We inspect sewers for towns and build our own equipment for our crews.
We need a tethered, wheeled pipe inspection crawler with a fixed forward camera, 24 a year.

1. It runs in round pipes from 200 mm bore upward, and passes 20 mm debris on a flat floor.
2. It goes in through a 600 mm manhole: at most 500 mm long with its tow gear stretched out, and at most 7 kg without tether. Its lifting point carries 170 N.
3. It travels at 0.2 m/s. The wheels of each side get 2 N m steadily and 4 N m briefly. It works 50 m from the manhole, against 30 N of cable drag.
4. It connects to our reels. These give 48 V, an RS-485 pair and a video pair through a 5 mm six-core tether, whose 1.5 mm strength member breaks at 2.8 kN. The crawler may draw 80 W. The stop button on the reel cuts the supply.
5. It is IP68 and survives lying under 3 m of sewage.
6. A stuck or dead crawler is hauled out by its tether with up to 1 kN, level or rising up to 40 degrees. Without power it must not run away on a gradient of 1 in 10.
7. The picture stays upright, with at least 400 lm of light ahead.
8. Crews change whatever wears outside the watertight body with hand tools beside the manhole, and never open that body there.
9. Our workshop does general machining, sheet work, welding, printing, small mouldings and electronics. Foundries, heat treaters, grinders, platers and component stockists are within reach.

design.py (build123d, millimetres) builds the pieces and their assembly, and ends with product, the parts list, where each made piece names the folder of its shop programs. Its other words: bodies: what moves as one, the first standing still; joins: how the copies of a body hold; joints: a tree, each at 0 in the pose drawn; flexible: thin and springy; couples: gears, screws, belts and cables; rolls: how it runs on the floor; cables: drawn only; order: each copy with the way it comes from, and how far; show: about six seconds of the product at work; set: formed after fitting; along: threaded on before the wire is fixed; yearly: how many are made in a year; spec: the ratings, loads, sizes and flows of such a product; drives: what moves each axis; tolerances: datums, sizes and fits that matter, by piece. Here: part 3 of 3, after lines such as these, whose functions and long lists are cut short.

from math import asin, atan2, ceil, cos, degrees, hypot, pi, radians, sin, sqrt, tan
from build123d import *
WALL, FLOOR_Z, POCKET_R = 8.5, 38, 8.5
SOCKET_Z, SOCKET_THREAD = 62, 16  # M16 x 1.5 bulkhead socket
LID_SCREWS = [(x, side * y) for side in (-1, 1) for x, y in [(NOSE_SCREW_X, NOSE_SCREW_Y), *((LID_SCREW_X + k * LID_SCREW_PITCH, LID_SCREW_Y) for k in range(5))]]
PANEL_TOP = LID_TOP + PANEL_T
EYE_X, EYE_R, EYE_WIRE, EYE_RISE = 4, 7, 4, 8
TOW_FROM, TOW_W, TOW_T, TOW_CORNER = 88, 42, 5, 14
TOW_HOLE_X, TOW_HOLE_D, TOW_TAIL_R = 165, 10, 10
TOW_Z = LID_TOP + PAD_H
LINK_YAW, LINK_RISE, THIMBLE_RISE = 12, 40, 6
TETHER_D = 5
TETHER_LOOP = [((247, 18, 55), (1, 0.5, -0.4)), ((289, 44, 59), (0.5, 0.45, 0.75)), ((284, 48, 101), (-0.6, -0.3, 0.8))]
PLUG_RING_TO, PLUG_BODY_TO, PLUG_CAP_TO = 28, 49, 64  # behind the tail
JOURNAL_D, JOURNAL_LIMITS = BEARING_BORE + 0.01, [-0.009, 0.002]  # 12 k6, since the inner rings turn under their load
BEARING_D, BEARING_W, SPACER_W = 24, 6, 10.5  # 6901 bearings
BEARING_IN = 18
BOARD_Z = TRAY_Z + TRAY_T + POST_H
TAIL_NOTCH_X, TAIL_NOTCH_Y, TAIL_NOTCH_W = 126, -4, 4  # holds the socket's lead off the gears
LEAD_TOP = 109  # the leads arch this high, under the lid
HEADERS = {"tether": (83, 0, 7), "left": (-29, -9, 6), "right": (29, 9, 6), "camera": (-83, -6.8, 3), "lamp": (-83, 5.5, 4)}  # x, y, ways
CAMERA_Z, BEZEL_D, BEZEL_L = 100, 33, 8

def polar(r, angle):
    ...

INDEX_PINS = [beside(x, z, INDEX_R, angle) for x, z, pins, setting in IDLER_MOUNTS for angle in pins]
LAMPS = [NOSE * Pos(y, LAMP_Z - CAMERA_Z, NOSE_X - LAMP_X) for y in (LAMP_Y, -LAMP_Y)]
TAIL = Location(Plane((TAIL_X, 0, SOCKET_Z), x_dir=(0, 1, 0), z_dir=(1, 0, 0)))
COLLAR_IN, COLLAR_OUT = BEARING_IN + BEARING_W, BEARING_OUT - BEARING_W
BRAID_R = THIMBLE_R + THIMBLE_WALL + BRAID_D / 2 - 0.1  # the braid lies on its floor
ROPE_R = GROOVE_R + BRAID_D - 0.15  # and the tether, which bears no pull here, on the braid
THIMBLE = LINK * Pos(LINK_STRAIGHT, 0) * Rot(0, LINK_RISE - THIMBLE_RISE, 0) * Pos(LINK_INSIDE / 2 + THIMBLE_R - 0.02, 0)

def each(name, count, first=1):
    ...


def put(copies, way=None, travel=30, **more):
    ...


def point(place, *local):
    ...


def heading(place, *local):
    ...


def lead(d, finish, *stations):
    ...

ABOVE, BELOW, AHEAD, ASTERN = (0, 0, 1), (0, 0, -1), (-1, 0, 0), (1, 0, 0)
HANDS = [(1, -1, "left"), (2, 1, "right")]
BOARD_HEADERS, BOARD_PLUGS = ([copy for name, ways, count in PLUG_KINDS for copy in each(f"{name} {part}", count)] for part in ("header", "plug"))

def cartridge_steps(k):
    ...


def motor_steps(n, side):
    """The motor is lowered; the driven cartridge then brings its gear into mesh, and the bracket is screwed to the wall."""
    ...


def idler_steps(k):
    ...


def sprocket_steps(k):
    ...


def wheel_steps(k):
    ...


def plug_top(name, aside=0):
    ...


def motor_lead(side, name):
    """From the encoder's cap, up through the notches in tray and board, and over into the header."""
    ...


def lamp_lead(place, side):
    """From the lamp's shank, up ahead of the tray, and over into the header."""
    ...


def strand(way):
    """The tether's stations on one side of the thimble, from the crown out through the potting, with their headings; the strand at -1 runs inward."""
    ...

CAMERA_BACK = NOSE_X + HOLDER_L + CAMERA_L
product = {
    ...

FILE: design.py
    # Rails: 48 V 5 A at the reel, through its latching stop button, the tether's two 0.5 mm2 cores, socket, seven-way plug and a 2.5 A fuse to the
    #   control board, which draws 1.9 A at most. 24 V 3 A from the step-down converter U1; 12 V 1 A from module U2; 5 V 1 A from module U3.
    # Left and right motor (24 V, 0.7 A running, 1.3 A peak): bridges U5 and U6, limited to 1.3 A, through relay K1; two six-way leads, wired alike.
    # Encoders (5 V): inputs of the controller U4, in the same leads. Two lamps (12 V 0.25 A, 250 lm each): switch Q1, two leads in one four-way plug.
    # Camera (12 V 0.1 A): three-way lead; the video processor U11 (5 V 0.4 A) turns its picture upright by the inclinometer U9, and U10 sends it balanced and through capacitors into a pair of its own, which carries no supply current.
    # RS-485: U7, which bears 15 V between the grounds. Pressure sensor U8 and inclinometer U9 are on the board.
    # The stop button cuts the 48 V, and so both drives: K1 drops and leaves the motors open. Their gearboxes' drag, about 0.5 N m a side,
    #   holds the crawler on a sewer's gradient; when it is hauled the wheels roll against that drag alone, and nothing is fed back.
    #   With the supply on, the controller shorts them through the bridges 0.5 s after the last command.
    "cables": [
        lead(
            TETHER_D, "black rubber",
            (point(TAIL, 0, 0, PLUG_BODY_TO), ASTERN), (point(TAIL, 0, 0, PLUG_CAP_TO), ASTERN), *TETHER_LOOP,
            *strand(-1),
            *[(point(THIMBLE, *polar(ROPE_R, angle), 0), heading(THIMBLE, *polar(1, angle - 90), 0)) for angle in range(250, 100, -35)],
            *strand(1),
            ((276, 35, 148), (1, 0.4, -0.05)), ((320, 46, 138), (1, 0.15, -0.35)),
        ),
        lead(3.2, "grey plastic", (point(TAIL, 0, 0, -WALL - 1), AHEAD), *[((TAIL_NOTCH_X, TAIL_NOTCH_Y, z), ABOVE) for z in (SOCKET_Z + 12, BOARD_Z)], ((108, TAIL_NOTCH_Y, LEAD_TOP - 1), AHEAD), ((93, 0, LEAD_TOP), AHEAD), plug_top("tether")),
        motor_lead(-1, "left"),
        motor_lead(1, "right"),
        lead(2.5, "yellow plastic", ((CAMERA_BACK, 0, CAMERA_Z), ASTERN), ((-122, 0, CAMERA_Z), ASTERN), ((-92, HEADERS["camera"][1], LEAD_TOP), ASTERN), plug_top("camera")),
        *[lamp_lead(place, side) for place, side in zip(LAMPS, (-1, 1))],
    ],
    "order": [
        put("Hull-1"),
        put("Left facing-1", (0, -1, 0), 10),
        put("Right facing-1", (0, 1, 0), 10),
        *[put(each("Index pin", len(INDEX_PINS), (n - 1) * len(INDEX_PINS) + 1), (0, side, 0), 15) for n, side, hand in HANDS],
        *[step for k in (3, 6) for step in cartridge_steps(k)],
        *[step for n, side, hand in HANDS for step in motor_steps(n, side)],
        *[step for k in (2, 5) for step in cartridge_steps(k)],
        *[step for n in (1, 2) for step in ({"group": f"lamp {n}", "steps": [put([f"Lamp-{n}", f"Lamp lens-{n}"]), put(f"Lamp O-ring-{n}", ASTERN)]}, put(f"@lamp {n}", AHEAD))],
        {"group": "camera", "steps": [put("Camera holder-1"), put("Holder O-ring-1", ASTERN), put("Camera-1", ASTERN), put(each("Camera screw", 2), ASTERN)]},
        put("@camera", AHEAD, 40),
        {"group": "bezel", "steps": [put("Bezel-1"), *[put(copy, ASTERN) for copy in ("Camera ring-2", "Window-1", "Camera ring-1")]]},
        *[put(copies, AHEAD) for copies in ("@bezel", each("Bezel screw", 2))],
        {"group": "socket", "steps": [put("Socket-1"), put("Socket O-ring-1", AHEAD)]},
        put("@socket", ASTERN),
        {"group": "tray", "steps": [put("Tray-1"), put(each("Tray insert", 6), ABOVE, 10)]},
        put("@tray", ABOVE, 50),
        put(each("Tray screw", 4), ABOVE, 50),
        {"group": "board", "steps": [put("Control board-1"), put(BOARD_HEADERS, ABOVE, 10)]},
        put("@board", ABOVE, 40),
        put(each("Board screw", 6), ABOVE, 40),
        put(BOARD_PLUGS, ABOVE, 40),
        {"group": "valve", "steps": [put("Fill valve-1"), put("Valve O-ring-1", (0, 1, 0))]},
        put("@valve", (0, -1, 0), 20),
        {"group": "eye", "steps": [put("Lifting eye-1"), put(each("Eye nut", 2), BELOW, 20), put(each("Eye washer", 2), BELOW, 20)]},
        {"group": "panel", "steps": [put("Top panel-1"), put("@eye", ABOVE), put(each("Eye washer", 2, 3), BELOW, 15), put(each("Eye locknut", 2), BELOW, 15)]},
        {"group": "tow gear", "steps": [put("Tow link-1"), put(["Link sleeve-1", "Thimble-1", "Tow plate-1"], along="Tow link-1")]},
        {"group": "lid", "steps": [put("Lid-1"), *[put(copies, ABOVE) for copies in (each("Tow dowel", 2), "@panel", each("Panel screw", 2), "@tow gear", each("Tow bolt", 2))]]},
        put("Lid O-ring-1", ABOVE, 15),
        put("@lid", ABOVE),
        put(each("Lid screw", len(LID_SCREWS)), ABOVE, 15),
        *[step for k in range(1, 7) for step in (*sprocket_steps(k), *idler_steps(k))],
        *[put(f"Chain-{n}", in_place="threaded") for n in (1, 2)],
        *[step for k in range(1, 7) for step in wheel_steps(k)],
        put(["Tether plug-1", "Plug cap-1"], ASTERN),
        put("Aramid eye-1", in_place="tied"),
        put("Binding-1", in_place="wound"),
        put("Potting-1", in_place="poured"),
    ],
    "tolerances": {name: {"general": "ISO 2768-mK", "features": [{"at": [0, JOURNAL_D / 2, y + BEARING_W / 2], "size": JOURNAL_LIMITS} for y in (BEARING_IN, COLLAR_OUT)]} for name in ("Drive axle", "Stub axle")},
    "show": [
        {"light": True, "seconds": 0.5},
        {"move": {"left drive": 450, "right drive": 450}, "seconds": 2.3, "steady": True},
        {"move": {"left drive": 510, "right drive": 510}, "seconds": 1},
        {"move": {"left drive": 0, "right drive": 0}, "seconds": 2.6, "steady": True},
    ],
    "spec": {
        "grams": 6200,
        "size": [None, 167, None],
        "volts": 48,
        "watts": 80,
        "ip": 68,
        "loads": [
            *[{"on": "Tow plate-1", "newtons": 1000, "way": [cos(radians(rise)), 0, sin(radians(rise))], "at": [TOW_HOLE_X + TOW_HOLE_D / 2, 0, TOW_Z + TOW_T / 2]} for rise in (0, LINK_RISE)],
            {"on": "Thimble-1", "newtons": 1000, "way": heading(THIMBLE, 1, 0, 0), "at": point(THIMBLE, -BRAID_R, 0, 0)},
            {"on": "Lifting eye-1", "newtons": 170, "way": [0, 0, 1], "at": [EYE_X, 0, PANEL_TOP + EYE_RISE + EYE_R]},
            {"in": "Hull-1", "bar": 0.5},
            *[{"joint": f"{hand} drive", "newton_metres": 4} for n, side, hand in HANDS],
        ],
    },
}
